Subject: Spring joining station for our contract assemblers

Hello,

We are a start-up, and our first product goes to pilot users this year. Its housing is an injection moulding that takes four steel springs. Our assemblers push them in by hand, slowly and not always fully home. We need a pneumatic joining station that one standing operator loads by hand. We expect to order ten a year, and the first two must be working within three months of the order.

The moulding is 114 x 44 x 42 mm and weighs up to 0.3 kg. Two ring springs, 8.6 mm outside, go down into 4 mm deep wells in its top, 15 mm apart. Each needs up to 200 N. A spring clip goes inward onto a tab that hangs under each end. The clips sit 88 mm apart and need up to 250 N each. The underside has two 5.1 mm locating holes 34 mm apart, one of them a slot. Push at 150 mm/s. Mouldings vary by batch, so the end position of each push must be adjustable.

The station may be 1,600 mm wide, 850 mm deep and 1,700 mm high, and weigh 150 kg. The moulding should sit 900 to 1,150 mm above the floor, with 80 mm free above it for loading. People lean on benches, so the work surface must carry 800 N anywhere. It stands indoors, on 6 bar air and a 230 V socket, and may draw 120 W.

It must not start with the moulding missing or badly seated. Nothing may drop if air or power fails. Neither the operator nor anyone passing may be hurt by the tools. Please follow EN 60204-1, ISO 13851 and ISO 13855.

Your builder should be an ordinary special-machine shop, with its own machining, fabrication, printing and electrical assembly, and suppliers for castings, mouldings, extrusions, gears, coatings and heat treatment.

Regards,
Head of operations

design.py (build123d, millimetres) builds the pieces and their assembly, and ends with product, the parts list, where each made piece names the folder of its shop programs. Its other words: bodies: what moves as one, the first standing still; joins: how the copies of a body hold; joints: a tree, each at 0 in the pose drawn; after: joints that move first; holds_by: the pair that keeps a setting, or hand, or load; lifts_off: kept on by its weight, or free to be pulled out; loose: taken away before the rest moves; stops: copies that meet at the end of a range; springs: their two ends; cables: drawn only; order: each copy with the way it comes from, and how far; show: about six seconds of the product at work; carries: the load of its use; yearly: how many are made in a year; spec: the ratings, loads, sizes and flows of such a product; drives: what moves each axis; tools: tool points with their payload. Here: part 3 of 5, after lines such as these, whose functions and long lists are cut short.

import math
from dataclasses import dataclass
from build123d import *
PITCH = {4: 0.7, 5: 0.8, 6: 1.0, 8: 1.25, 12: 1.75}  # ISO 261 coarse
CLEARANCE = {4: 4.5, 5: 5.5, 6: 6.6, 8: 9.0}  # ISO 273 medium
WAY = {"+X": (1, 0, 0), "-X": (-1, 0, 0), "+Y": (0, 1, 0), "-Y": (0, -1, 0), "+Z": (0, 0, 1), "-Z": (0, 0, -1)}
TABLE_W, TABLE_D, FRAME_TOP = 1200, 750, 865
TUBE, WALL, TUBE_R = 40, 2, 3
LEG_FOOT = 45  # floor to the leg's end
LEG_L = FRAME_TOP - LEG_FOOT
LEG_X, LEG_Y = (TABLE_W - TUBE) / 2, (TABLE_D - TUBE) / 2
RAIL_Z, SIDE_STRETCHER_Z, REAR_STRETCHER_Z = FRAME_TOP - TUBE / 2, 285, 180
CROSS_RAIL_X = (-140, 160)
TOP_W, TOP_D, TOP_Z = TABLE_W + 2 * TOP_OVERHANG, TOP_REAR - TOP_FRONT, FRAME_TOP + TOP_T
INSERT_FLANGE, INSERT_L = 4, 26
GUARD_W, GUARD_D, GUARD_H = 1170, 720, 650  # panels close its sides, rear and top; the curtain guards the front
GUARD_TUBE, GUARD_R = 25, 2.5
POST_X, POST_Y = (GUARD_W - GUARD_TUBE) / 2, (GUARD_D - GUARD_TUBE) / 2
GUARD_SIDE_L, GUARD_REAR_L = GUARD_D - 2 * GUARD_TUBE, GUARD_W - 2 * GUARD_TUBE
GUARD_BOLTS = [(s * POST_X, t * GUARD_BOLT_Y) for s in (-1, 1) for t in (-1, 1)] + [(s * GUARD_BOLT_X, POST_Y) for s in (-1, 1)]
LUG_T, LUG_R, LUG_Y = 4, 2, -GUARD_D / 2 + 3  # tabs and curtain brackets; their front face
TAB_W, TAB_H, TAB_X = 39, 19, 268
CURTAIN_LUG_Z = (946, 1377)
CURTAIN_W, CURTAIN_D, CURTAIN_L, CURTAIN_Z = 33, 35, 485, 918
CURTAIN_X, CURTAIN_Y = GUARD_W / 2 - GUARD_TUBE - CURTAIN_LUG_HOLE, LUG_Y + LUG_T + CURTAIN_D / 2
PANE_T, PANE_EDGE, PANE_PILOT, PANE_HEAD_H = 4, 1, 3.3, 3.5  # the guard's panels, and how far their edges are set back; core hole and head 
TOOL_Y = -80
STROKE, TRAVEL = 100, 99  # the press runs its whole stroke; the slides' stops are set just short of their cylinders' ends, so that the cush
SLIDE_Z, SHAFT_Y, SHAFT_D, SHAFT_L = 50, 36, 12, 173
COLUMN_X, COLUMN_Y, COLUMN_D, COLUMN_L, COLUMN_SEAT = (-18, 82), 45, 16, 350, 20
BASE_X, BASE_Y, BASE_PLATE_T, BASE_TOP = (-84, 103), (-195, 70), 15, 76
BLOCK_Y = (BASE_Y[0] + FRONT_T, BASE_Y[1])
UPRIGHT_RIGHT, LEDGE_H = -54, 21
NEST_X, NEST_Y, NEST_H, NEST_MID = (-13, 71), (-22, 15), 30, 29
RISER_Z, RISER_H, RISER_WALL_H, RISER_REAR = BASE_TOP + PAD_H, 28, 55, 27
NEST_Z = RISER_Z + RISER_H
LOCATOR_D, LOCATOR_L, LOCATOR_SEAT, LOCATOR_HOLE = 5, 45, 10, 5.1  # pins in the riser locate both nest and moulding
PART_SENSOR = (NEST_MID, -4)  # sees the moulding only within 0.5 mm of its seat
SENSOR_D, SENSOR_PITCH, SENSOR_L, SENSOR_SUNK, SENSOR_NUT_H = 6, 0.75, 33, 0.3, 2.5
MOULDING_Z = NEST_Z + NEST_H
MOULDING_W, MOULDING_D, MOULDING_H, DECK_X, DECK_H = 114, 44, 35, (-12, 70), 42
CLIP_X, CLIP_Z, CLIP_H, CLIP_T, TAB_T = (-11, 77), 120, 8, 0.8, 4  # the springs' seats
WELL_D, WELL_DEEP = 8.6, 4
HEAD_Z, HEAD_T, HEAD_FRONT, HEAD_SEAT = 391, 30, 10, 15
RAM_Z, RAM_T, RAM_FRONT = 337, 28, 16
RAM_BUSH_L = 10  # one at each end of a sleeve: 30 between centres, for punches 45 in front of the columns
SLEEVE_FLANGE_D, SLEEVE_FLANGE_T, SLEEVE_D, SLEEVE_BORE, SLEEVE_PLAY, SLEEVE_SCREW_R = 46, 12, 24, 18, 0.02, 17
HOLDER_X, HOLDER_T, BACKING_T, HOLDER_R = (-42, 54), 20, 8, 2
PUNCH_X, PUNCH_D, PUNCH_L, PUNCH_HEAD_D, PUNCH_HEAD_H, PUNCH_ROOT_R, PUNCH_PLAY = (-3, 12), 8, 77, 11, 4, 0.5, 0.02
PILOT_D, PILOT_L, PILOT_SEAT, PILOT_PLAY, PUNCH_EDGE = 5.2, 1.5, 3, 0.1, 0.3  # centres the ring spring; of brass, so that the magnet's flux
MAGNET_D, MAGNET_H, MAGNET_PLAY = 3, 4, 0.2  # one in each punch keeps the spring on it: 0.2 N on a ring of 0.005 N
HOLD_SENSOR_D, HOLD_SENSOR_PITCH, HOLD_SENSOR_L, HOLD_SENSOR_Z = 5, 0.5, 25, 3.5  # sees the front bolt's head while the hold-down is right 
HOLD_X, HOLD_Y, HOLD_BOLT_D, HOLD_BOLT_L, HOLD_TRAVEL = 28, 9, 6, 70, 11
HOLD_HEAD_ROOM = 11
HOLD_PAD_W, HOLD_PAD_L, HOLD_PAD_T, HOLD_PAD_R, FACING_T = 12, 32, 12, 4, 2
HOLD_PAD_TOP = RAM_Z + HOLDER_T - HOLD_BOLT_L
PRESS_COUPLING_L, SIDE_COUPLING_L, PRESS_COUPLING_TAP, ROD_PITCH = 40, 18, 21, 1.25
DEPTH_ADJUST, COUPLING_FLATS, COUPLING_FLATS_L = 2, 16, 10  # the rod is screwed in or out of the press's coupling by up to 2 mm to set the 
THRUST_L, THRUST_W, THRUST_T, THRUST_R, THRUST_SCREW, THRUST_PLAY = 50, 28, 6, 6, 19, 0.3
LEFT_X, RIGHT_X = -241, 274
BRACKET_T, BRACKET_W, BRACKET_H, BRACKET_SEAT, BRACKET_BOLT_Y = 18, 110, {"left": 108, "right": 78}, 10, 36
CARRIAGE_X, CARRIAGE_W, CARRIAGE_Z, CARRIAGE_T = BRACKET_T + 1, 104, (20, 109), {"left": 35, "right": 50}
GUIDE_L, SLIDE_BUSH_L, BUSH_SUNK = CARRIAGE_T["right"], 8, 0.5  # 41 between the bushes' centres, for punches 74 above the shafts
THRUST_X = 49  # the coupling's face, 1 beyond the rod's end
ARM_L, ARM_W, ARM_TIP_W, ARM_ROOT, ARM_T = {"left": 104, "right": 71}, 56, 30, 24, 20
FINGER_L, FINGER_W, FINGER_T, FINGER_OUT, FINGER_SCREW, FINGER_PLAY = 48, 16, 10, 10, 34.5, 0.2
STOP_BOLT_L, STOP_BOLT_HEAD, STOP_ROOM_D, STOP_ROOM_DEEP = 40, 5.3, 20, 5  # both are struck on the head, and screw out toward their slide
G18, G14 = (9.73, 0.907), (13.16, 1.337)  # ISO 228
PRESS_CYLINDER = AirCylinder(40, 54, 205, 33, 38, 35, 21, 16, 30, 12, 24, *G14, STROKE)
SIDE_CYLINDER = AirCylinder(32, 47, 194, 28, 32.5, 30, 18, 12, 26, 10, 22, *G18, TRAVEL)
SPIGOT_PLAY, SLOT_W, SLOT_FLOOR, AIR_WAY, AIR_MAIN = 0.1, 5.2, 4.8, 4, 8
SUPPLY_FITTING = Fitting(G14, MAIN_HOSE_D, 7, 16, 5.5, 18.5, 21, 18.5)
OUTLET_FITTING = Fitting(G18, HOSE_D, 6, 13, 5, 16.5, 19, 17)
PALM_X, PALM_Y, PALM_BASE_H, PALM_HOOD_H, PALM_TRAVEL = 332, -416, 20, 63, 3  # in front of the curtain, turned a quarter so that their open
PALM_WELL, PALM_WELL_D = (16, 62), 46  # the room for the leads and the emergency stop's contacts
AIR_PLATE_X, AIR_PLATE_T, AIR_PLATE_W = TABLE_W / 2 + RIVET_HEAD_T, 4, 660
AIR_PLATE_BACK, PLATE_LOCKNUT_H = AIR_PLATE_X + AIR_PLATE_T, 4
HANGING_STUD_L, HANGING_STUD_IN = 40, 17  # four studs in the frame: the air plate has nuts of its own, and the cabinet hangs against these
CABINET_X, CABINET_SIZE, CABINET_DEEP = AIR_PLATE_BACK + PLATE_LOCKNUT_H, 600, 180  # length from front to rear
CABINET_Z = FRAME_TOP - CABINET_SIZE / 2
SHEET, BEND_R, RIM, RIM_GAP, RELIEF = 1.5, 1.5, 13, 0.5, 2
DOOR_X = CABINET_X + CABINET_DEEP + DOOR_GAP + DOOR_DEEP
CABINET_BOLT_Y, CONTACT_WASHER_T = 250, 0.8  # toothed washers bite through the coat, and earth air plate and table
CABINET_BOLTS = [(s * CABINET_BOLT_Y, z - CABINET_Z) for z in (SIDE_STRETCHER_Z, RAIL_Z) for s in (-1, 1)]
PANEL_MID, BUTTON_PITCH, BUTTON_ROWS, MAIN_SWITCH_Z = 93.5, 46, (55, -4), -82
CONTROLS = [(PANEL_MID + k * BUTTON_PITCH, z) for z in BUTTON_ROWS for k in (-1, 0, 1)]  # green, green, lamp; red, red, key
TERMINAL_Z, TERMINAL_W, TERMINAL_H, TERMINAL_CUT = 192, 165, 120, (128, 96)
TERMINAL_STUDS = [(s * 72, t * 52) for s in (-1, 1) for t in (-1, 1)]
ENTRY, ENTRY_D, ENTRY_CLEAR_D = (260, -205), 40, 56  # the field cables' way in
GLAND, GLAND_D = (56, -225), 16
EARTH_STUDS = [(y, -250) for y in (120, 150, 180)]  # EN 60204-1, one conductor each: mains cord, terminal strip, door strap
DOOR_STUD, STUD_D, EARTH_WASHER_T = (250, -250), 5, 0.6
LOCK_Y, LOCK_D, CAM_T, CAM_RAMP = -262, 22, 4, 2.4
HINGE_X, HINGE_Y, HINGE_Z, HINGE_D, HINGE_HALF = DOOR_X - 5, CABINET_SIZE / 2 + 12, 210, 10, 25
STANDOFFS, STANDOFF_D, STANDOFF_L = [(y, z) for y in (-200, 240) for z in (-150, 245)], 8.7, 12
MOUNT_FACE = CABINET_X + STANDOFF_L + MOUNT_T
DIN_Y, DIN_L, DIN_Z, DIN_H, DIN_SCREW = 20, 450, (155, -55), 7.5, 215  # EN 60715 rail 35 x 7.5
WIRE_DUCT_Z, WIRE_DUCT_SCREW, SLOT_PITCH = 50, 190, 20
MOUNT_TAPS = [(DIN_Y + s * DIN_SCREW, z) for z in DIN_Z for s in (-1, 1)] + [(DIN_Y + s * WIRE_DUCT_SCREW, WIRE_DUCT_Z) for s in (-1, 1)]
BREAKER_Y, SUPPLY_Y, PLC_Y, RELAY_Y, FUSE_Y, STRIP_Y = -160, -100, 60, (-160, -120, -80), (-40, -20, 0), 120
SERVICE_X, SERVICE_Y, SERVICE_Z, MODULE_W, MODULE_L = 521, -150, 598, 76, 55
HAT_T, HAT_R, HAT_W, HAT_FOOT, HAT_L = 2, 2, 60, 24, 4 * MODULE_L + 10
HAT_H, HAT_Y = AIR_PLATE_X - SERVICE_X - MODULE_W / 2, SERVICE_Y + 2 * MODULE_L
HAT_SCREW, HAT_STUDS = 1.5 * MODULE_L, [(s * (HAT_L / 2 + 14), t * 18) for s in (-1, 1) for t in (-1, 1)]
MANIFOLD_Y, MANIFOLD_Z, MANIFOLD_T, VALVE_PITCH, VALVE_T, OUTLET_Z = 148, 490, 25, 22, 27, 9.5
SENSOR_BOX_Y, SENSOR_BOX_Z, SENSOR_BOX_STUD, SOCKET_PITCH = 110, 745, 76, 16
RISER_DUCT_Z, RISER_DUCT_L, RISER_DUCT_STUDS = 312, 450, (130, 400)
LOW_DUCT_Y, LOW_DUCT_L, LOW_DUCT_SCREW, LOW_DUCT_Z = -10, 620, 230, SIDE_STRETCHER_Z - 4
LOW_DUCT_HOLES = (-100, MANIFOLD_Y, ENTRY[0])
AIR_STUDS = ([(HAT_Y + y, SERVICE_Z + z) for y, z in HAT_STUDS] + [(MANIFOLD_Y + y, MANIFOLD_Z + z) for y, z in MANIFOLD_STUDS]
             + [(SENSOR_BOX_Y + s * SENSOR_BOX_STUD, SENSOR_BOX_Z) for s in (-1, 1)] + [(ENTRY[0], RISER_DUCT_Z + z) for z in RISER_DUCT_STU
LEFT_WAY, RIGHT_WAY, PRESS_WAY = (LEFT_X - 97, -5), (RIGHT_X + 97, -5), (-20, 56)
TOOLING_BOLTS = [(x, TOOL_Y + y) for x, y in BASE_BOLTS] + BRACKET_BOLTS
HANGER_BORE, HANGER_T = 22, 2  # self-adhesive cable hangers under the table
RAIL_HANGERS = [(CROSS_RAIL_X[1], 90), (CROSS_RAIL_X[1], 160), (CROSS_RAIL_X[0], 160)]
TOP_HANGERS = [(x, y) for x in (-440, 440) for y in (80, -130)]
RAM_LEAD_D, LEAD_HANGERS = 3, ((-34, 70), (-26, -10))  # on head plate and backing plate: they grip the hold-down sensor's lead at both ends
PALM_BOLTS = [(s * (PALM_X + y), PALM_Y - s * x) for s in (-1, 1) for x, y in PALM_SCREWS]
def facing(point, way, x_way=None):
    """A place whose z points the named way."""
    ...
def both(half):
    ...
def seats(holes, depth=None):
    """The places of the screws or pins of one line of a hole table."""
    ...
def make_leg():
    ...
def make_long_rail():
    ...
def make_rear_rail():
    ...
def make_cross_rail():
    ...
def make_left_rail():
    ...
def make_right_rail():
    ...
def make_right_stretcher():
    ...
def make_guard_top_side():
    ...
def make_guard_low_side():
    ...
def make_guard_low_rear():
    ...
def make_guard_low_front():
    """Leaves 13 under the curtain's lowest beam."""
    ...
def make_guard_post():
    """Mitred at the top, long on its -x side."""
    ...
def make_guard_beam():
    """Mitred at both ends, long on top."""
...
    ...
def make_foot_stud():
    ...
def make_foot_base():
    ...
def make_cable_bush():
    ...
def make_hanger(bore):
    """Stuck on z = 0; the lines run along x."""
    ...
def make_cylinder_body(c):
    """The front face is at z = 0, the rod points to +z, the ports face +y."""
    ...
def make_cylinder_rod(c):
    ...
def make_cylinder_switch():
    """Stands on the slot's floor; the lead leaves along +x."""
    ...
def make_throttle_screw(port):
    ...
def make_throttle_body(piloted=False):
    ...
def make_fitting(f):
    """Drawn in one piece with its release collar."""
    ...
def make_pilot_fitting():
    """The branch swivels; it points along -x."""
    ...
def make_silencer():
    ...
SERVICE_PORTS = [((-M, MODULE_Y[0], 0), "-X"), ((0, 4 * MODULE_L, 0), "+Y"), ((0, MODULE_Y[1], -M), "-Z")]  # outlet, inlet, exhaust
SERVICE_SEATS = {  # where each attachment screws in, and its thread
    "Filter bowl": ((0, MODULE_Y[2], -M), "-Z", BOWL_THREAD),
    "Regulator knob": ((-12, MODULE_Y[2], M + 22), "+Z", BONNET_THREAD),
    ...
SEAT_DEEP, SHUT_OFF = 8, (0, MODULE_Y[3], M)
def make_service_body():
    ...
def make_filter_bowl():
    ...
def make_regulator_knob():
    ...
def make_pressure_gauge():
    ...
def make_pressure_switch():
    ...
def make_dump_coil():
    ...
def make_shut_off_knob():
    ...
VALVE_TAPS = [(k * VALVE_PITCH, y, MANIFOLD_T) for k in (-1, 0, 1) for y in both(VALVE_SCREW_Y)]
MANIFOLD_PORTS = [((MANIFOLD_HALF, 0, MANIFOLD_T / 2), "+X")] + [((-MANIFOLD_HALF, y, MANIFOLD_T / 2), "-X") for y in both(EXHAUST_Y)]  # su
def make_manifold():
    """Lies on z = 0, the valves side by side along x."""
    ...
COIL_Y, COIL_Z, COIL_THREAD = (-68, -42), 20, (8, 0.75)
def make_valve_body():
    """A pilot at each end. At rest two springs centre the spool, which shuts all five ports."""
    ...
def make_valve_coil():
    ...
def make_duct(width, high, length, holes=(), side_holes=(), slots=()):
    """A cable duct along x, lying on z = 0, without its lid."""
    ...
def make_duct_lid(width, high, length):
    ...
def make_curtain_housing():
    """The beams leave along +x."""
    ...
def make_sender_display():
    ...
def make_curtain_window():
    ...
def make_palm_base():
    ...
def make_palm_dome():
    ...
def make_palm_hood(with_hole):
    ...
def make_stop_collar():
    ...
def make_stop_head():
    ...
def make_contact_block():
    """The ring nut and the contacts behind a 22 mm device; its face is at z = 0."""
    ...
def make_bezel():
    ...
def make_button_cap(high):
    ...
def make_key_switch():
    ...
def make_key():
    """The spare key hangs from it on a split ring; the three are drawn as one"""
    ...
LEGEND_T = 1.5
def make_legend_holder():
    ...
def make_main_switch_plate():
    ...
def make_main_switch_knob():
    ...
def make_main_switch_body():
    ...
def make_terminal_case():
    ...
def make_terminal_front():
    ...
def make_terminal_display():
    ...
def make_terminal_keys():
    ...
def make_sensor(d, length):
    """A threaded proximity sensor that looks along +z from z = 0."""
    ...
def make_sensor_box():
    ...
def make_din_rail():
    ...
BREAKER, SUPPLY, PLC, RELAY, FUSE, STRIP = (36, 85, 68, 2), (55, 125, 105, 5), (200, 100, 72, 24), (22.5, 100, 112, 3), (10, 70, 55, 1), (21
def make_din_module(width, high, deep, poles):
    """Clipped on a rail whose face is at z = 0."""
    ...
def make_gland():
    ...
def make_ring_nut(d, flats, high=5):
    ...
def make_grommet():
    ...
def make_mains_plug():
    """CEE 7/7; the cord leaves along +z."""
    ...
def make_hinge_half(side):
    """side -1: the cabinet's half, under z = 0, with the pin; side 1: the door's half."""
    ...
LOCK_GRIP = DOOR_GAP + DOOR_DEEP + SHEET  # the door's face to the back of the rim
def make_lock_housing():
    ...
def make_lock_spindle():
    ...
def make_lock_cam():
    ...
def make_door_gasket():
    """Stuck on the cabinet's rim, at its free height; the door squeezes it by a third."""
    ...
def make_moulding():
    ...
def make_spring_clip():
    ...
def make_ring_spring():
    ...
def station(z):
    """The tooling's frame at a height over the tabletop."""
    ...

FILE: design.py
def on_cabinet(y, z, x=CABINET_X):
    """A place on a wall that faces the door: its x runs to the rear, its y up."""
    return facing((x, y, CABINET_Z + z), "+X")


def on_front(x, z):
    return facing((CABINET_X + x, -HALF, CABINET_Z + z), "-Y")


def on_air_plate(y, z, x=AIR_PLATE_X):
    """A place that faces under the table: its x runs to the front, its y up."""
    return facing((x, y, z), "-X", "-Y")


def up(z):
    return Pos(0, 0, z)


FLIP, TURN = Rot(180, 0, 0), Rot(0, 0, 180)
CORNERS = [(s, t) for s in (-1, 1) for t in (-1, 1)]
LEGS = [Pos(s * LEG_X, t * LEG_Y, 0) for s, t in CORNERS]
GUARD_LOW_Z, GUARD_TOP_Z = TOP_Z + GUARD_TUBE / 2, TOP_Z + GUARD_H - GUARD_TUBE / 2
PANE_Z = TOP_Z + GUARD_H / 2
SIDE_PANES = [facing((-GUARD_W / 2, 0, PANE_Z), "-X"), facing((GUARD_W / 2, 0, PANE_Z), "+X")]
REAR_PANE, TOP_PANE = facing((0, GUARD_D / 2, PANE_Z), "+Y"), Pos(0, 0, TOP_Z + GUARD_H)
FRONT_STRIP = facing((0, GUARD_TUBE - GUARD_D / 2, GUARD_TOP_Z), "+Y")
PANE_SCREWS = [place * Pos(*p, PANE_T) for place, screws in ((FRONT_STRIP, STRIP_SCREWS), (SIDE_PANES[0], SIDE_PANE_SCREWS), (SIDE_PANES[1], SIDE_PANE_SCREWS),
                                                             (REAR_PANE, REAR_PANE_SCREWS), (TOP_PANE, TOP_PANE_SCREWS)) for p in screws]
BASE, BLOCKS, RISER, NEST, HEAD, RAM = (station(z) for z in (0, BASE_PLATE_T, RISER_Z, NEST_Z, HEAD_Z, RAM_Z))
BACKING = RAM * up(HOLDER_T)
PRESS = HEAD * Pos(*PRESS_AXIS, HEAD_T) * Rot(0, 180, 0)
SLEEVES = [RAM * Pos(*p, 0) for p in COLUMNS]
HOLD_DOWNS = [station(HOLD_PAD_TOP) * Pos(*p, 0) for p in HOLD_BOLTS]
PUNCHES = [RAM * Pos(x, 0, HOLDER_T - PUNCH_L) for x in PUNCH_X]
HOLD_SENSOR = BACKING * facing((HOLD_X + HOLD_HEAD_ROOM / 2, -HOLD_Y, HOLD_SENSOR_Z), "-X")
SIDES = {"left": Pos(LEFT_X, TOOL_Y, TOP_Z), "right": Pos(RIGHT_X, TOOL_Y, TOP_Z) * TURN}
SLIDES = [side * facing((0, 0, SLIDE_Z), "+X") for side in SIDES.values()]  # the cylinders' frames
CARRIAGES = {name: side * Pos(CARRIAGE_X, 0, 0) for name, side in SIDES.items()}
ARMS = {name: place * up(CARRIAGE_Z[1]) for name, place in CARRIAGES.items()}
FINGERS = [place * Pos(ARM_L[name] + FINGER_OUT, 0, ARM_T - FINGER_T) for name, place in ARMS.items()]
THRUSTS = [RAM * Pos(*PRESS_AXIS, THRUST_T) * FLIP * Rot(0, 0, 90)] + [slide * up(THRUST_X) for slide in SLIDES]
LEFT_STOP_X, RIGHT_STOP_X = LEFT_X + THRUST_X + THRUST_T + TRAVEL, RIGHT_X - THRUST_X - THRUST_T - TRAVEL  # the faces that the thrust plates meet
FRONT_PLATE = BLOCKS * facing((0, BLOCK_Y[0], 0), "-Y")
INWARD = ("-Z", "+Z")  # hoses and leads leave toward the middle of the barrel
PRESS_THROTTLES = [PRESS * facing((0, PRESS_CYLINDER.width / 2, z), "+Y") for z in PRESS_CYLINDER.ports]
SIDE_THROTTLES = [slide * facing((0, SIDE_CYLINDER.width / 2, z), "+Y", way) for slide in SLIDES for z, way in zip(SIDE_CYLINDER.ports, INWARD)]
SWITCHES = ([PRESS * facing((SLOT_FLOOR - PRESS_CYLINDER.width / 2, 0, z), "-X", way) for z, way in zip(PRESS_CYLINDER.magnet, INWARD)]
            + [slide * facing((0, SIDE_CYLINDER.width / 2 - SLOT_FLOOR, z), "+Y", way) for slide in SLIDES for z, way in zip(SIDE_CYLINDER.magnet, INWARD)])
CURTAINS = [Pos(-CURTAIN_X, CURTAIN_Y, CURTAIN_Z), Pos(CURTAIN_X, CURTAIN_Y, CURTAIN_Z) * TURN]
PALMS = [Pos(s * PALM_X, PALM_Y, TOP_Z) * Rot(0, 0, -90 * s) for s in (-1, 1)]
EMERGENCY = PALMS[1] * Pos(*PALM_WELL, PALM_HOOD_H)
CABINET = Pos(CABINET_X, 0, CABINET_Z)
DOOR = facing((DOOR_X, 0, CABINET_Z), "-X")
LOCK = on_cabinet(LOCK_Y, 0, DOOR_X)
HINGES = [Pos(HINGE_X, HINGE_Y, CABINET_Z + z) for z in both(HINGE_Z)]
LABELLED = (0, 1, 3, 4, 5)  # the lamp has no legend
BEZELS = [on_front(*p) * up(LEGEND_T * (k in LABELLED)) for k, p in enumerate(CONTROLS)]
MAIN_SWITCH, TERMINAL = on_front(PANEL_MID, MAIN_SWITCH_Z), on_front(PANEL_MID, TERMINAL_Z)
GLAND_AT = CABINET * Pos(*GLAND, -HALF)
RAIL_FACE = MOUNT_FACE + DIN_H
WIRE_DUCT = on_cabinet(DIN_Y, WIRE_DUCT_Z, MOUNT_FACE)
SERVICE = Pos(SERVICE_X, SERVICE_Y, SERVICE_Z)
ATTACHED = {name: SERVICE * facing(at, way) for name, (at, way, _) in SERVICE_SEATS.items()}
HAT = facing((AIR_PLATE_X - HAT_H, HAT_Y, SERVICE_Z), "+X")
MANIFOLD = on_air_plate(MANIFOLD_Y, MANIFOLD_Z)
VALVES = [MANIFOLD * Pos(k * VALVE_PITCH, 0, MANIFOLD_T) for k in (-1, 0, 1)]  # press, left, right
COILS = VALVES + [valve * TURN for valve in VALVES]  # the lower ones send the axes out, the upper ones home
OUTLETS = [valve * Pos(0, y, VALVE_T) for valve in VALVES for y in both(OUTLET_Z)]
TEE = MANIFOLD * facing(*MANIFOLD_PORTS[0], "-Z")  # its branch points away from the air plate
EARTHS = [on_cabinet(*p) for p in EARTH_STUDS] + [on_air_plate(DOOR_STUD[0], CABINET_Z + DOOR_STUD[1], DOOR_X)]
SENSOR_BOX = on_air_plate(SENSOR_BOX_Y, SENSOR_BOX_Z)
RISER_DUCT = facing((AIR_PLATE_X, ENTRY[0], RISER_DUCT_Z + RISER_DUCT_L / 2), "-X", "+Z")
LOW_DUCT = on_air_plate(LOW_DUCT_Y, LOW_DUCT_Z, LEG_X - TUBE / 2)
RISER_DUCT_SIZE, LOW_DUCT_SIZE, WIRE_DUCT_SIZE = (60, 80, RISER_DUCT_L), (40, 40, LOW_DUCT_L), (40, 60, DIN_L)
HANGERS = [facing((*p, FRAME_TOP - TUBE), "-Z") for p in RAIL_HANGERS] + [facing((*p, FRAME_TOP), "-Z", "+Y") for p in TOP_HANGERS]
HEAD_HANGER, RAM_HANGER = HEAD * facing((*LEAD_HANGERS[0], HEAD_T), "+Z", "+Y"), BACKING * Pos(*LEAD_HANGERS[1], BACKING_T)
AIR_NUT_SEATS = [HAT_T] * 4 + [5] * 6 + [1.5] * 2  # what each stud clamps
PLUG_AT = (765, 70, 18)  # at the cord's end on the floor

if __name__ == "__main__":
    leg, long_rail, cross_rail, post, beam = make_leg(), make_long_rail(), make_cross_rail(), make_guard_post(), make_guard_beam()
    top_side, low_side, tab, curtain_bracket, side_panel = make_guard_top_side(), make_guard_low_side(), make_guard_tab(), make_curtain_bracket(), make_side_panel()
    insert, foot_stud, foot_base, foot_nut = make_tube_insert(), make_foot_stud(), make_foot_base(), make_nut(12, THIN_NUT_H[12])
    rivet_nut_6, rivet_nut_8, cable_bush, stud = make_rivet_nut(6), make_rivet_nut(8), make_cable_bush(), make_stud()
    hanger, lead_hanger = make_hanger(HANGER_BORE), make_hanger(RAM_LEAD_D)
    screw = {size: make_cap_screw(*size) for size in ((4, 12), (4, 16), (4, 35), (5, 12), (5, 35), (5, 40), (6, 12), (6, 20), (6, 25), (6, 30), (6, 35), (6, 40), (8, 20), (8, 25), (8, 35))}
    button_4, button_5, sunk_screw, tapping_screw = make_button_screw(4, 6), make_button_screw(5, 12), make_countersunk_screw(), make_tapping_screw()
    washer_5, washer_6, washer_8, contact_washer = ring(15, 5.3, 1), ring(12, 6.4, 1.6), ring(24, 8.4, 2), ring(15, 8.4, CONTACT_WASHER_T)
    nut_4, nut_5, locknut, side_rod_nut = make_nut(4, NUT_H[4]), make_nut(5, NUT_H[5]), make_nut(8, THIN_NUT_H[8]), make_nut(10, THIN_NUT_H[10])
    dowel_5, dowel_6, long_dowel, locator = make_pin(5, 16), make_pin(6, 20), make_pin(6, 24), make_locating_pin()
    column, guide_shaft, sleeve, punch, thrust_plate = make_column(), make_guide_shaft(), make_guide_sleeve(), make_punch(), make_thrust_plate()
    ram_bush, slide_bush, magnet, stop_bolt = make_bush(COLUMN_D, RAM_BUSH_L), make_bush(SHAFT_D, SLIDE_BUSH_L), make_pin(MAGNET_D, MAGNET_H), make_stop_bolt()

    punch_pilot, hanging_stud, nut_8, earth_washer, fuse = make_punch_pilot(), make_hanging_stud(), make_nut(8, NUT_H[8]), ring(10, 5.3, EARTH_WASHER_T), make_din_module(*FUSE)
    shoulder_screw, stop_sleeve, spring = make_shoulder_screw(), make_stop_sleeve(), make_hold_down_spring()
    side_body, side_rod, side_coupling, side_punch = make_cylinder_body(SIDE_CYLINDER), make_cylinder_rod(SIDE_CYLINDER), make_side_coupling(), make_side_punch()
    side_throttle, press_throttle, throttle_body, switch = make_throttle_screw(G18[0]), make_throttle_screw(G14[0]), make_throttle_body(), make_cylinder_switch()
    curtain, curtain_window, palm_base, palm_dome = make_curtain_housing(), make_curtain_window(), make_palm_base(), make_palm_dome()
    bezel, cap, contacts, legend = make_bezel(), make_button_cap(11), make_contact_block(), make_legend_holder()
    hinge_pin, hinge_socket, standoff, din_rail, relay = make_hinge_half(-1), make_hinge_half(1), ring(STANDOFF_D, 6, STANDOFF_L), make_din_rail(), make_din_module(*RELAY)
    valve, coil, small_fitting, large_fitting, silencer = make_valve_body(), make_valve_coil(), make_fitting(OUTLET_FITTING), make_fitting(SUPPLY_FITTING), make_silencer()
    clip, ring_spring, sensor_nut, coil_nut = make_spring_clip(), make_ring_spring(), make_ring_nut(SENSOR_D, 8, SENSOR_NUT_H), make_ring_nut(COIL_THREAD[0], 12)
    assembly = Compound(children=[
        *[place * up(LEG_FOOT + LEG_L / 2) * leg for place in LEGS],  # Leg
        Pos(0, -LEG_Y, RAIL_Z) * long_rail,  # Long rail-1
        Pos(0, LEG_Y, REAR_STRETCHER_Z) * long_rail,  # Long rail-2
        Pos(0, LEG_Y, RAIL_Z) * make_rear_rail(),  # Rear rail-1
        Pos(-LEG_X, 0, RAIL_Z) * make_left_rail(),  # Left rail-1
        Pos(LEG_X, 0, RAIL_Z) * make_right_rail(),  # Right rail-1
        *[Pos(x, 0, RAIL_Z) * cross_rail for x in CROSS_RAIL_X],  # Cross rail
        Pos(-LEG_X, 0, SIDE_STRETCHER_Z) * cross_rail,  # Cross rail-3
        Pos(LEG_X, 0, SIDE_STRETCHER_Z) * make_right_stretcher(),  # Right stretcher-1
        *[place * up(LEG_FOOT) * insert for place in LEGS],  # Tube insert
        *[place * foot_stud for place in LEGS],  # Foot stud
        *[place * foot_base for place in LEGS],  # Foot base
        *[place * up(LEG_FOOT - INSERT_FLANGE - THIN_NUT_H[12]) * foot_nut for place in LEGS],  # Foot nut
        *[Pos(x, y, FRAME_TOP) * rivet_nut_6 for x, y in GUARD_BOLTS],  # Top rivet nut
        *[on_cabinet(y, z, TABLE_W / 2) * rivet_nut_8 for y, z in CABINET_BOLTS],  # Side rivet nut
        up(FRAME_TOP) * make_tabletop(),  # Tabletop-1
        *[Pos(*p, TOP_Z) * cable_bush for p in (LEFT_WAY, RIGHT_WAY, PRESS_WAY)],  # Cable bush
        *[place * hanger for place in HANGERS],  # Cable hanger
        *[place * lead_hanger for place in (HEAD_HANGER, RAM_HANGER)],  # Lead hanger

        *[Pos(s * POST_X, t * POST_Y, TOP_Z) * Rot(0, 0, 90 + 90 * s) * post for s, t in CORNERS],  # Guard post
        *[Pos(0, y, GUARD_TOP_Z) * beam for y in both(POST_Y)],  # Guard beam
        *[Pos(s * POST_X, 0, GUARD_TOP_Z) * Rot(0, 0, 90 - 90 * s) * top_side for s in (-1, 1)],  # Guard top side
        *[Pos(s * POST_X, 0, GUARD_LOW_Z) * Rot(0, 0, 90 - 90 * s) * low_side for s in (-1, 1)],  # Guard low side
        Pos(0, POST_Y, GUARD_LOW_Z) * make_guard_low_rear(),  # Guard low rear-1
        Pos(0, -POST_Y, GUARD_LOW_Z) * make_guard_low_front(),  # Guard low front-1
        *[facing((x, LUG_Y, GUARD_TOP_Z - GUARD_TUBE / 2), "+Y", "-Z") * tab for x in both(TAB_X)],  # Guard tab
        *[facing((x, LUG_Y, z), "+Y", way) * curtain_bracket for x, way in zip(both(GUARD_REAR_L / 2), ("+X", "-X")) for z in CURTAIN_LUG_Z],  # Curtain bracket
        *[Pos(x, y, TOP_Z + WALL) * screw[6, 40] for x, y in GUARD_BOLTS],  # Guard screw
        CURTAINS[0] * curtain,  # Curtain sender-1
        CURTAINS[0] * curtain_window,  # Sender window-1
        CURTAINS[0] * make_sender_display(),  # Sender display-1
        CURTAINS[1] * curtain,  # Curtain receiver-1
        CURTAINS[1] * curtain_window,  # Receiver window-1
        *[facing((x, LUG_Y, z), "-Y") * button_5 for x in both(CURTAIN_X) for z in CURTAIN_LUG_Z],  # Curtain screw
        FRONT_STRIP * make_front_strip(),  # Front strip-1
        *[place * side_panel for place in SIDE_PANES],  # Side panel
        REAR_PANE * make_rear_panel(),  # Rear panel-1
        TOP_PANE * make_top_panel(),  # Top panel-1
        *[place * tapping_screw for place in PANE_SCREWS],  # Panel screw

        BASE * make_base_plate(),  # Base plate-1
        BLOCKS * make_base_block(),  # Base block-1
        BLOCKS * make_side_block(),  # Side block-1
        FRONT_PLATE * make_front_plate(),  # Front plate-1
        *[BASE * seat * screw[6, 20] for seat in seats(BASE_PLATE_HOLES[0])],  # Base screw
        *[BLOCKS * seat * long_dowel for seat in seats(BASE_BLOCK_HOLES[2], 12) + seats(SIDE_BLOCK_HOLES[1], 12)],  # Base dowel
        *[FRONT_PLATE * seat * screw[5, 12] for seat in seats(FRONT_PLATE_HOLES[0])],  # Front screw
        *[Pos(x, y, FRAME_TOP) * FLIP * washer_8 for x, y in TOOLING_BOLTS],  # Tooling washer
        *[Pos(x, y, FRAME_TOP - 2) * FLIP * screw[8, 35] for x, y in TOOLING_BOLTS],  # Tooling screw
        BASE * facing((LEFT_STOP_X + STOP_BOLT_HEAD, 0, SLIDE_Z), "-X") * stop_bolt,  # Stop bolt-1
        BASE * facing((RIGHT_STOP_X - STOP_BOLT_HEAD, 0, SLIDE_Z), "+X") * stop_bolt,  # Stop bolt-2
        *[BASE * facing((x, 0, SLIDE_Z), "+X") * locknut for x in (UPRIGHT_RIGHT, BASE_X[1])],  # Locknut
        RISER * make_riser(),  # Riser-1
        *[RISER * seat * screw[6, 30] for seat in seats(RISER_HOLES[0])],  # Riser screw
        *[BLOCKS * seat * dowel_6 for seat in seats(BASE_BLOCK_HOLES[5], 10)],  # Riser dowel
        NEST * make_nest(),  # Nest-1
        *[RISER * seat * locator for seat in seats(RISER_HOLES[1], LOCATOR_SEAT)],  # Locating pin
        *[NEST * seat * screw[5, 40] for seat in seats(NEST_HOLES[0])],  # Nest screw
        NEST * Pos(*PART_SENSOR, NEST_H - SENSOR_SUNK) * make_sensor(SENSOR_D, SENSOR_L),  # Seat sensor-1
        NEST * Pos(*PART_SENSOR, 0) * FLIP * sensor_nut,  # Sensor nut-1
        station(MOULDING_Z) * make_moulding(),  # Moulding-1
        *[station(CLIP_Z) * Pos(x, 0, 0) * Rot(0, 0, turn) * clip for x, turn in zip(CLIP_X, (0, 180))],  # Spring clip
        *[station(MOULDING_Z + DECK_H - WELL_DEEP) * Pos(x, 0, 0) * ring_spring for x in PUNCH_X],  # Ring spring

        *[station(BASE_TOP - COLUMN_SEAT) * Pos(*p, 0) * column for p in COLUMNS],  # Column
        *[BLOCKS * seat * screw[8, 25] for seat in seats(BASE_BLOCK_HOLES[0])],  # Column foot screw
        HEAD * make_head_plate(),  # Head plate-1
        *[HEAD * seat * screw[8, 20] for seat in seats(HEAD_PLATE_HOLES[0])],  # Column head screw
        PRESS * make_cylinder_body(PRESS_CYLINDER),  # Press cylinder-1
        PRESS * make_cylinder_rod(PRESS_CYLINDER),  # Press rod-1
        *[HEAD * seat * screw[6, 35] for seat in seats(HEAD_PLATE_HOLES[1])],  # Press cylinder screw
        PRESS * up(PRESS_CYLINDER.shoulder + DEPTH_ADJUST) * foot_nut,  # Press rod nut-1
        RAM * Pos(*PRESS_AXIS, THRUST_T) * make_press_coupling(),  # Press coupling-1
        RAM * make_ram_plate(),  # Ram plate-1
        *[place * sleeve for place in SLEEVES],  # Guide sleeve
        *[place * up(z) * ram_bush for place in SLEEVES for z in (-SLEEVE_FLANGE_T, RAM_T - RAM_BUSH_L)],  # Ram bush
        *[place * seat * screw[4, 16] for place in SLEEVES for seat in seats(SLEEVE_HOLES[0])],  # Sleeve screw
        *[place * thrust_plate for place in THRUSTS],  # Thrust plate
        *[place * seat * sunk_screw for place in THRUSTS for seat in seats(THRUST_PLATE_HOLES[0], 0.12)],  # Thrust screw
        RAM * make_punch_holder(),  # Punch holder-1
        BACKING * make_backing_plate(),  # Backing plate-1
        *[RAM * seat * screw[6, 40] for seat in seats(PUNCH_HOLDER_HOLES[0])],  # Holder screw
        *[RAM * seat * dowel_5 for seat in seats(RAM_PLATE_HOLES[6], 9)],  # Holder dowel
        *[BACKING * seat * screw[4, 12] for seat in seats(BACKING_PLATE_HOLES[0])],  # Backing screw
        *[place * punch for place in PUNCHES],  # Punch
        *[place * punch_pilot for place in PUNCHES],  # Punch pilot
        *[place * up(PILOT_SEAT - MAGNET_H) * magnet for place in PUNCHES],  # Magnet
        HOLD_SENSOR * make_sensor(HOLD_SENSOR_D, HOLD_SENSOR_L),  # Hold-down sensor-1
        BACKING * seats(BACKING_PLATE_HOLES[2])[0] * make_ring_nut(HOLD_SENSOR_D, 7, SENSOR_NUT_H),  # Hold-down sensor nut-1
        station(HOLD_PAD_TOP - HOLD_PAD_T) * Pos(HOLD_X, 0, 0) * make_hold_down_pad(),  # Hold-down pad-1
        station(HOLD_PAD_TOP - HOLD_PAD_T - FACING_T) * Pos(HOLD_X, 0, 0) * make_pad_facing(),  # Pad facing-1
        *[place * shoulder_screw for place in HOLD_DOWNS],  # Shoulder screw
        *[place * stop_sleeve for place in HOLD_DOWNS],  # Stop sleeve
        *[place * spring for place in HOLD_DOWNS],  # Hold-down spring
        PRESS_THROTTLES[0] * press_throttle,  # Check throttle-1
        PRESS_THROTTLES[0] * make_throttle_body(piloted=True),  # Check throttle body-1
        PRESS_THROTTLES[1] * press_throttle,  # Press throttle-1
        PRESS_THROTTLES[1] * throttle_body,  # Press throttle body-1
        *[place * switch for place in SWITCHES],  # Cylinder switch

        SIDES["left"] * make_left_bracket(),  # Left bracket-1
        SIDES["right"] * make_right_bracket(),  # Right bracket-1
        *[place * side_body for place in SLIDES],  # Side cylinder
        *[place * side_rod for place in SLIDES],  # Side rod
        *[side * seat * screw[6, 25] for side in SIDES.values() for seat in seats(BRACKET_HOLES[0])],  # Side cylinder screw
        *[side * facing((BRACKET_T - BRACKET_SEAT, y, SLIDE_Z), "+X") * guide_shaft for side in SIDES.values() for y in SHAFT_YS],  # Guide shaft
        *[side * facing((0, y, SLIDE_Z), "-X") * screw[6, 20] for side in SIDES.values() for y in SHAFT_YS],  # Shaft screw
        *[place * up(SIDE_CYLINDER.shoulder) * side_rod_nut for place in SLIDES],  # Side rod nut
        *[place * up(THRUST_X) * FLIP * side_coupling for place in SLIDES],  # Side coupling
        CARRIAGES["left"] * make_left_carriage(),  # Left carriage-1
        CARRIAGES["right"] * make_right_carriage(),  # Right carriage-1
        *[place * facing((x, y, SLIDE_Z), "+X") * slide_bush for name, place in CARRIAGES.items() for x, y in SLIDE_BUSHES[name]],  # Slide bush
        CARRIAGES["left"] * seats(carriage_holes("left")[0])[0] * button_4,  # Carriage screw-1
        ARMS["left"] * make_left_arm(),  # Left arm-1
        ARMS["right"] * make_right_arm(),  # Right arm-1
        *[place * seat * screw[6, 25] for name, place in ARMS.items() for seat in seats(arm_holes(name)[0])],  # Arm screw
        *[place * seat * long_dowel for name, place in CARRIAGES.items() for seat in seats(carriage_holes(name)[-1], 12)],  # Arm dowel
        *[place * side_punch for place in FINGERS],  # Side punch
        *[place * facing((-MAGNET_FLOOR, 0, FINGER_T / 2), "+X") * magnet for place in FINGERS],  # Magnet
        *[place * seats(SIDE_PUNCH_HOLES[0])[0] * washer_6 for place in FINGERS],  # Punch washer
        *[place * seats(SIDE_PUNCH_HOLES[0], -1.6)[0] * screw[6, 20] for place in FINGERS],  # Punch screw
        *[place * side_throttle for place in SIDE_THROTTLES],  # Side throttle
        *[place * throttle_body for place in SIDE_THROTTLES],  # Side throttle body

        *[place * palm_base for place in PALMS],  # Palm base
        *[place * palm_dome for place in PALMS],  # Palm dome
        PALMS[0] * make_palm_hood(False),  # White hood-1
        PALMS[1] * make_palm_hood(True),  # Yellow hood-1
        *[Pos(x, y, FRAME_TOP) * FLIP * washer_5 for x, y in PALM_BOLTS],  # Palm washer
        *[Pos(x, y, FRAME_TOP - 1) * FLIP * screw[5, 35] for x, y in PALM_BOLTS],  # Palm screw
        EMERGENCY * make_stop_collar(),  # Emergency stop collar-1
        EMERGENCY * make_stop_head(),  # Emergency stop head-1
        EMERGENCY * up(-3) * contacts,  # Stop contacts-1

        *[on_cabinet(y, z, TABLE_W / 2) * up(HANGING_STUD_L - HANGING_STUD_IN) * hanging_stud for y, z in CABINET_BOLTS],  # Hanging stud
        on_cabinet(0, 0, AIR_PLATE_X) * make_air_plate(),  # Air plate-1
        *[on_cabinet(y, z, AIR_PLATE_BACK) * locknut for y, z in CABINET_BOLTS],  # Plate locknut
        *[on_air_plate(y, z, AIR_PLATE_BACK) * stud for y, z in AIR_STUDS],  # Plate stud
        *[on_air_plate(y, z) * up(t) * nut_5 for (y, z), t in zip(AIR_STUDS, AIR_NUT_SEATS)],  # Plate nut
        HAT * make_service_bracket(),  # Service bracket-1
        SERVICE * make_service_body(),  # Service unit-1
        ATTACHED["Filter bowl"] * make_filter_bowl(),  # Filter bowl-1
        ATTACHED["Regulator knob"] * make_regulator_knob(),  # Regulator knob-1
        ATTACHED["Pressure gauge"] * make_pressure_gauge(),  # Pressure gauge-1
        ATTACHED["Pressure switch"] * make_pressure_switch(),  # Pressure switch-1
        ATTACHED["Dump valve coil"] * make_dump_coil(),  # Dump valve coil-1
        SERVICE * Pos(*SHUT_OFF) * make_shut_off_knob(),  # Shut-off knob-1
        *[HAT * Pos(x, 0, HAT_T) * screw[5, 12] for x in both(HAT_SCREW)],  # Service screw
        MANIFOLD * make_manifold(),  # Manifold-1
        *[place * valve for place in VALVES],  # Valve
        *[MANIFOLD * Pos(*p) * up(VALVE_T) * screw[4, 35] for p in VALVE_TAPS],  # Valve screw
        *[place * coil for place in COILS],  # Valve coil
        *[place * facing((0, COIL_Y[0], COIL_Z), "-Y") * coil_nut for place in COILS],  # Coil nut
        *[place * small_fitting for place in OUTLETS],  # Outlet fitting
        *[SERVICE * facing(*port) * large_fitting for port in SERVICE_PORTS[:2]],  # Supply fitting
        TEE * make_pilot_fitting(),  # Pilot fitting-1
        SERVICE * facing(*SERVICE_PORTS[2]) * silencer,  # Silencer-1
        *[MANIFOLD * facing(*port) * silencer for port in MANIFOLD_PORTS[1:]],  # Silencer
        SENSOR_BOX * make_sensor_box(),  # Sensor box-1
        RISER_DUCT * make_duct(*RISER_DUCT_SIZE, holes=[(z - RISER_DUCT_L / 2, CLEARANCE[5]) for z in RISER_DUCT_STUDS] + [(CABINET_Z + ENTRY[1] - RISER_DUCT_Z - RISER_DUCT_L / 2, 48)]),  # Riser duct-1
        RISER_DUCT * make_duct_lid(*RISER_DUCT_SIZE),  # Riser duct lid-1
        LOW_DUCT * make_duct(*LOW_DUCT_SIZE, holes=[(x, 4.5) for x in both(LOW_DUCT_SCREW)], side_holes=[LOW_DUCT_Y - y for y in LOW_DUCT_HOLES]),  # Low duct-1
        LOW_DUCT * make_duct_lid(*LOW_DUCT_SIZE),  # Low duct lid-1
        *[LOW_DUCT * Pos(x, 0, 1.5) * tapping_screw for x in both(LOW_DUCT_SCREW)],  # Duct screw

        CABINET * make_cabinet_shell(),  # Cabinet shell-1
        CABINET * up(-HALF) * make_cabinet_floor(),  # Cabinet floor-1
        CABINET * up(HALF) * FLIP * make_cabinet_roof(),  # Cabinet roof-1
        *[on_cabinet(y, z) * up(SHEET) * contact_washer for y, z in CABINET_BOLTS],  # Contact washer
        *[on_cabinet(y, z) * up(SHEET + CONTACT_WASHER_T) * nut_8 for y, z in CABINET_BOLTS],  # Cabinet nut
        DOOR * make_door(),  # Door-1
        on_cabinet(0, 0) * up(CABINET_DEEP) * make_door_gasket(),  # Door gasket-1
        *[place * hinge_pin for place in HINGES],  # Hinge pin half
        *[place * hinge_socket for place in HINGES],  # Hinge door half
        LOCK * make_lock_housing(),  # Lock housing-1
        LOCK * make_lock_spindle(),  # Lock spindle-1
        LOCK * up(-SHEET) * FLIP * make_ring_nut(LOCK_D, 27),  # Lock nut-1
        LOCK * make_lock_cam(),  # Lock cam-1
        LOCK * up(-LOCK_GRIP - CAM_T) * FLIP * make_button_screw(5, 8),  # Cam screw-1
        *[place * stud for place in EARTHS],  # Earth stud
        *[place * up(SHEET) * earth_washer for place in EARTHS],  # Earth washer
        *[place * up(SHEET + EARTH_WASHER_T) * nut_5 for place in EARTHS],  # Earth nut
        on_cabinet(*ENTRY) * make_grommet(),  # Grommet-1
        GLAND_AT * FLIP * make_gland(),  # Gland-1
        GLAND_AT * up(SHEET) * make_ring_nut(GLAND_D, 22),  # Gland nut-1
        facing(PLUG_AT, "-Y") * make_mains_plug(),  # Mains plug-1

        TERMINAL * make_terminal_case(),  # Operator terminal-1
        TERMINAL * make_terminal_front(),  # Terminal front-1
        TERMINAL * make_terminal_display(),  # Terminal display-1
        TERMINAL * make_terminal_keys(),  # Terminal keys-1
        *[TERMINAL * Pos(x, y, -SHEET) * FLIP * nut_4 for x, y in TERMINAL_STUDS],  # Terminal nut
        *[on_front(*CONTROLS[k]) * legend for k in LABELLED],  # Legend holder
        *[BEZELS[k] * bezel for k in (0, 1, 3, 4)],  # Button bezel
        *[BEZELS[k] * cap for k in (0, 1)],  # Green button
        *[BEZELS[k] * cap for k in (3, 4)],  # Red button
        BEZELS[2] * bezel,  # Lamp bezel-1
        BEZELS[2] * make_button_cap(17),  # Lamp lens-1
        BEZELS[5] * make_key_switch(),  # Key switch-1
        BEZELS[5] * make_key(),  # Key-1
        *[on_front(*p) * up(-SHEET) * contacts for p in CONTROLS],  # Contact block
        MAIN_SWITCH * make_main_switch_plate(),  # Main switch plate-1
        MAIN_SWITCH * make_main_switch_knob(),  # Main switch knob-1
        MAIN_SWITCH * up(-SHEET) * make_main_switch_body(),  # Main switch body-1
        *[on_cabinet(*p) * standoff for p in STANDOFFS],  # Standoff
        on_cabinet(0, 0) * up(STANDOFF_L) * make_mounting_plate(),  # Mounting plate-1
        *[on_cabinet(*p, MOUNT_FACE) * screw[6, 12] for p in STANDOFFS],  # Mounting screw
        *[on_cabinet(DIN_Y, z, MOUNT_FACE) * din_rail for z in DIN_Z],  # DIN rail
        WIRE_DUCT * make_duct(*WIRE_DUCT_SIZE, holes=[(x, 4.5) for x in both(WIRE_DUCT_SCREW)], slots=range(-10 * SLOT_PITCH, 11 * SLOT_PITCH, SLOT_PITCH)),  # Wire duct-1
        WIRE_DUCT * make_duct_lid(*WIRE_DUCT_SIZE),  # Wire duct lid-1
        *[on_cabinet(*p, MOUNT_FACE + t) * button_4 for p, t in zip(MOUNT_TAPS, (1, 1, 1, 1, 1.5, 1.5))],  # Rail screw
        on_cabinet(BREAKER_Y, DIN_Z[0], RAIL_FACE) * make_din_module(*BREAKER),  # Breaker-1
        on_cabinet(SUPPLY_Y, DIN_Z[0], RAIL_FACE) * make_din_module(*SUPPLY),  # Power supply-1
        on_cabinet(PLC_Y, DIN_Z[0], RAIL_FACE) * make_din_module(*PLC),  # PLC-1
        *[on_cabinet(y, DIN_Z[1], RAIL_FACE) * relay for y in RELAY_Y[:2]],  # Safety relay
        on_cabinet(RELAY_Y[2], DIN_Z[1], RAIL_FACE) * relay,  # Two-hand relay-1
        *[on_cabinet(y, DIN_Z[1], RAIL_FACE) * fuse for y in FUSE_Y[:2]],  # Fuse terminal
        on_cabinet(FUSE_Y[2], DIN_Z[1], RAIL_FACE) * fuse,  # Sensor fuse-1
        on_cabinet(STRIP_Y, DIN_Z[1], RAIL_FACE) * make_din_module(*STRIP),  # Terminal strip-1
    ])


# ================================================================ The product
def made(name, material, finish, **more):
    return {name: {"folder": name.lower().replace(" ", "_").replace("-", "_"), "material": material, "finish": finish, **more}}


def standard(name, size, finish="zinc steel"):
    return {name: {"bought": size, "finish": finish}}


def bought(name, what, material, finish, grams, threads=(), **more):
    return {name: {"bought": what, "material": material, "finish": finish, "grams": grams, **({"threads": list(threads)} if threads else {}), **more}}


def thread(male, d, pitch, mouth, way, length):
    """A thread that starts at a face and runs against the way that the face looks."""
    return {"male": male, "d": d, "pitch": pitch, "from": list(mouth), "to": [m - w * length for m, w in zip(mouth, WAY[way])]}


def planned(*table):
    """The threads of a hole table."""
    return [thread(False, h.d, h.pitch, p, h.side, h.deep) for h in table if h.kind == "tapped" for p in h.at]


def cylinder_pieces(name, rod_name, c, what, grams):
    body = ([thread(False, 6, 1, (x, y, 0), "+Z", 16) for x, y in c.corners] + [thread(False, c.port, c.port_pitch, (0, c.width / 2, z), "+Y", 10) for z in c.ports])
    rod = [thread(True, c.thread, ROD_PITCH, (0, 0, c.shoulder + c.thread_l), "+Z", c.thread_l)]
    return bought(name, what, "aluminium", "anodised aluminium", grams[0], body) | bought(rod_name, what, "chromed steel C45", "chrome", grams[1], rod)


def throttle_pieces(name, what, port):
    return bought(name, what, "brass", "nickel", 28, [thread(True, *port, ZERO, "+Z", 7)]) | bought(name + " body", what, "pbt", "black plastic", 6)


def named(name, *numbers):
    return [f"{name}-{n}" for n in numbers]


def first(name, count):
    return named(name, *range(1, count + 1))


def joined(how, copies, to):
    return [[copy, other, how] for copy, other in zip(copies, to if isinstance(to, list) else [to] * len(copies))]


def put(copies, way=None, travel=None, **more):
    step = {"put": [copies] if isinstance(copies, str) else copies, **more}
    return step | {"from": list(WAY[way]), "travel": travel} if way else step


def group(name, *steps):
    return {"group": name, "steps": list(steps)}


def point(place, x=0, y=0, z=0):
    return tuple(round(v, 2) for v in (place * Pos(x, y, z)).position)


ZERO = (0, 0, 0)
GREY, ALUMINIUM, STEEL, SHEET_STEEL = "#e2e7ea paint", "aluminium 6061-T6", "mild steel S235", "steel DC01"
BRIGHT, BLACK_ANODISED, BLACKENED = "anodised aluminium", "black anodised", "blackened steel"
PANEL_THREAD = (22, 1.5)
FOOT = "levelling foot M12 x 50, base 52, 450 kg"
SENDER = "safety light curtain sender, type 4, 14 mm resolution, 470 mm field, 24 V 3 W"
RECEIVER = "safety light curtain receiver, type 4, 14 mm resolution, 470 mm field, 24 V 4 W, two safety outputs"
PALM = "hooded palm button for two-hand control, 1 NO + 1 NC, 24 V 2 A, spring return"
EMERGENCY_STOP = "emergency stop button 22 mm, 40 mm head, twist release"
OPERATOR_TERMINAL = "operator terminal with LCD and 38 keys, 24 V 5 W"
PUSH_BUTTON, LAMP, KEY_SWITCH = "industrial push button 22 mm, momentary, lit 24 V", "signal lamp 22 mm, white, 24 V 0.5 W", "panel key switch 22 mm, 2 positions, key withdrawn in either"
MAIN = "main switch 230 V 16 A, 2-pole, red and yellow, lockable, 22 mm mounting"
HINGE, QUARTER_TURN = "cranked weld-on lift-off hinge 10 x 50, 18 kg a pair", "quarter-turn cabinet lock 22 mm with friction ring"
DUCTS = {"Riser duct": ("PVC cable duct 60 x 80 with lid, cut to 450", 230), "Low duct": ("PVC cable duct 40 x 40 with lid, cut to 620", 170), "Wire duct": ("slotted PVC wire duct 40 x 60 with lid, cut to 450", 140)}
CURTAIN_THREADS = [thread(False, 5, PITCH[5], (0, y, z - CURTAIN_Z), way, 11) for y, way in zip(both(CURTAIN_D / 2), ("-Y", "+Y")) for z in CURTAIN_LUG_Z]
BEZEL_THREAD, CONTACT_THREAD = [thread(True, *PANEL_THREAD, ZERO, "+Z", 15)], [thread(False, *PANEL_THREAD, ZERO, "+Z", 14)]

PIECES = {}
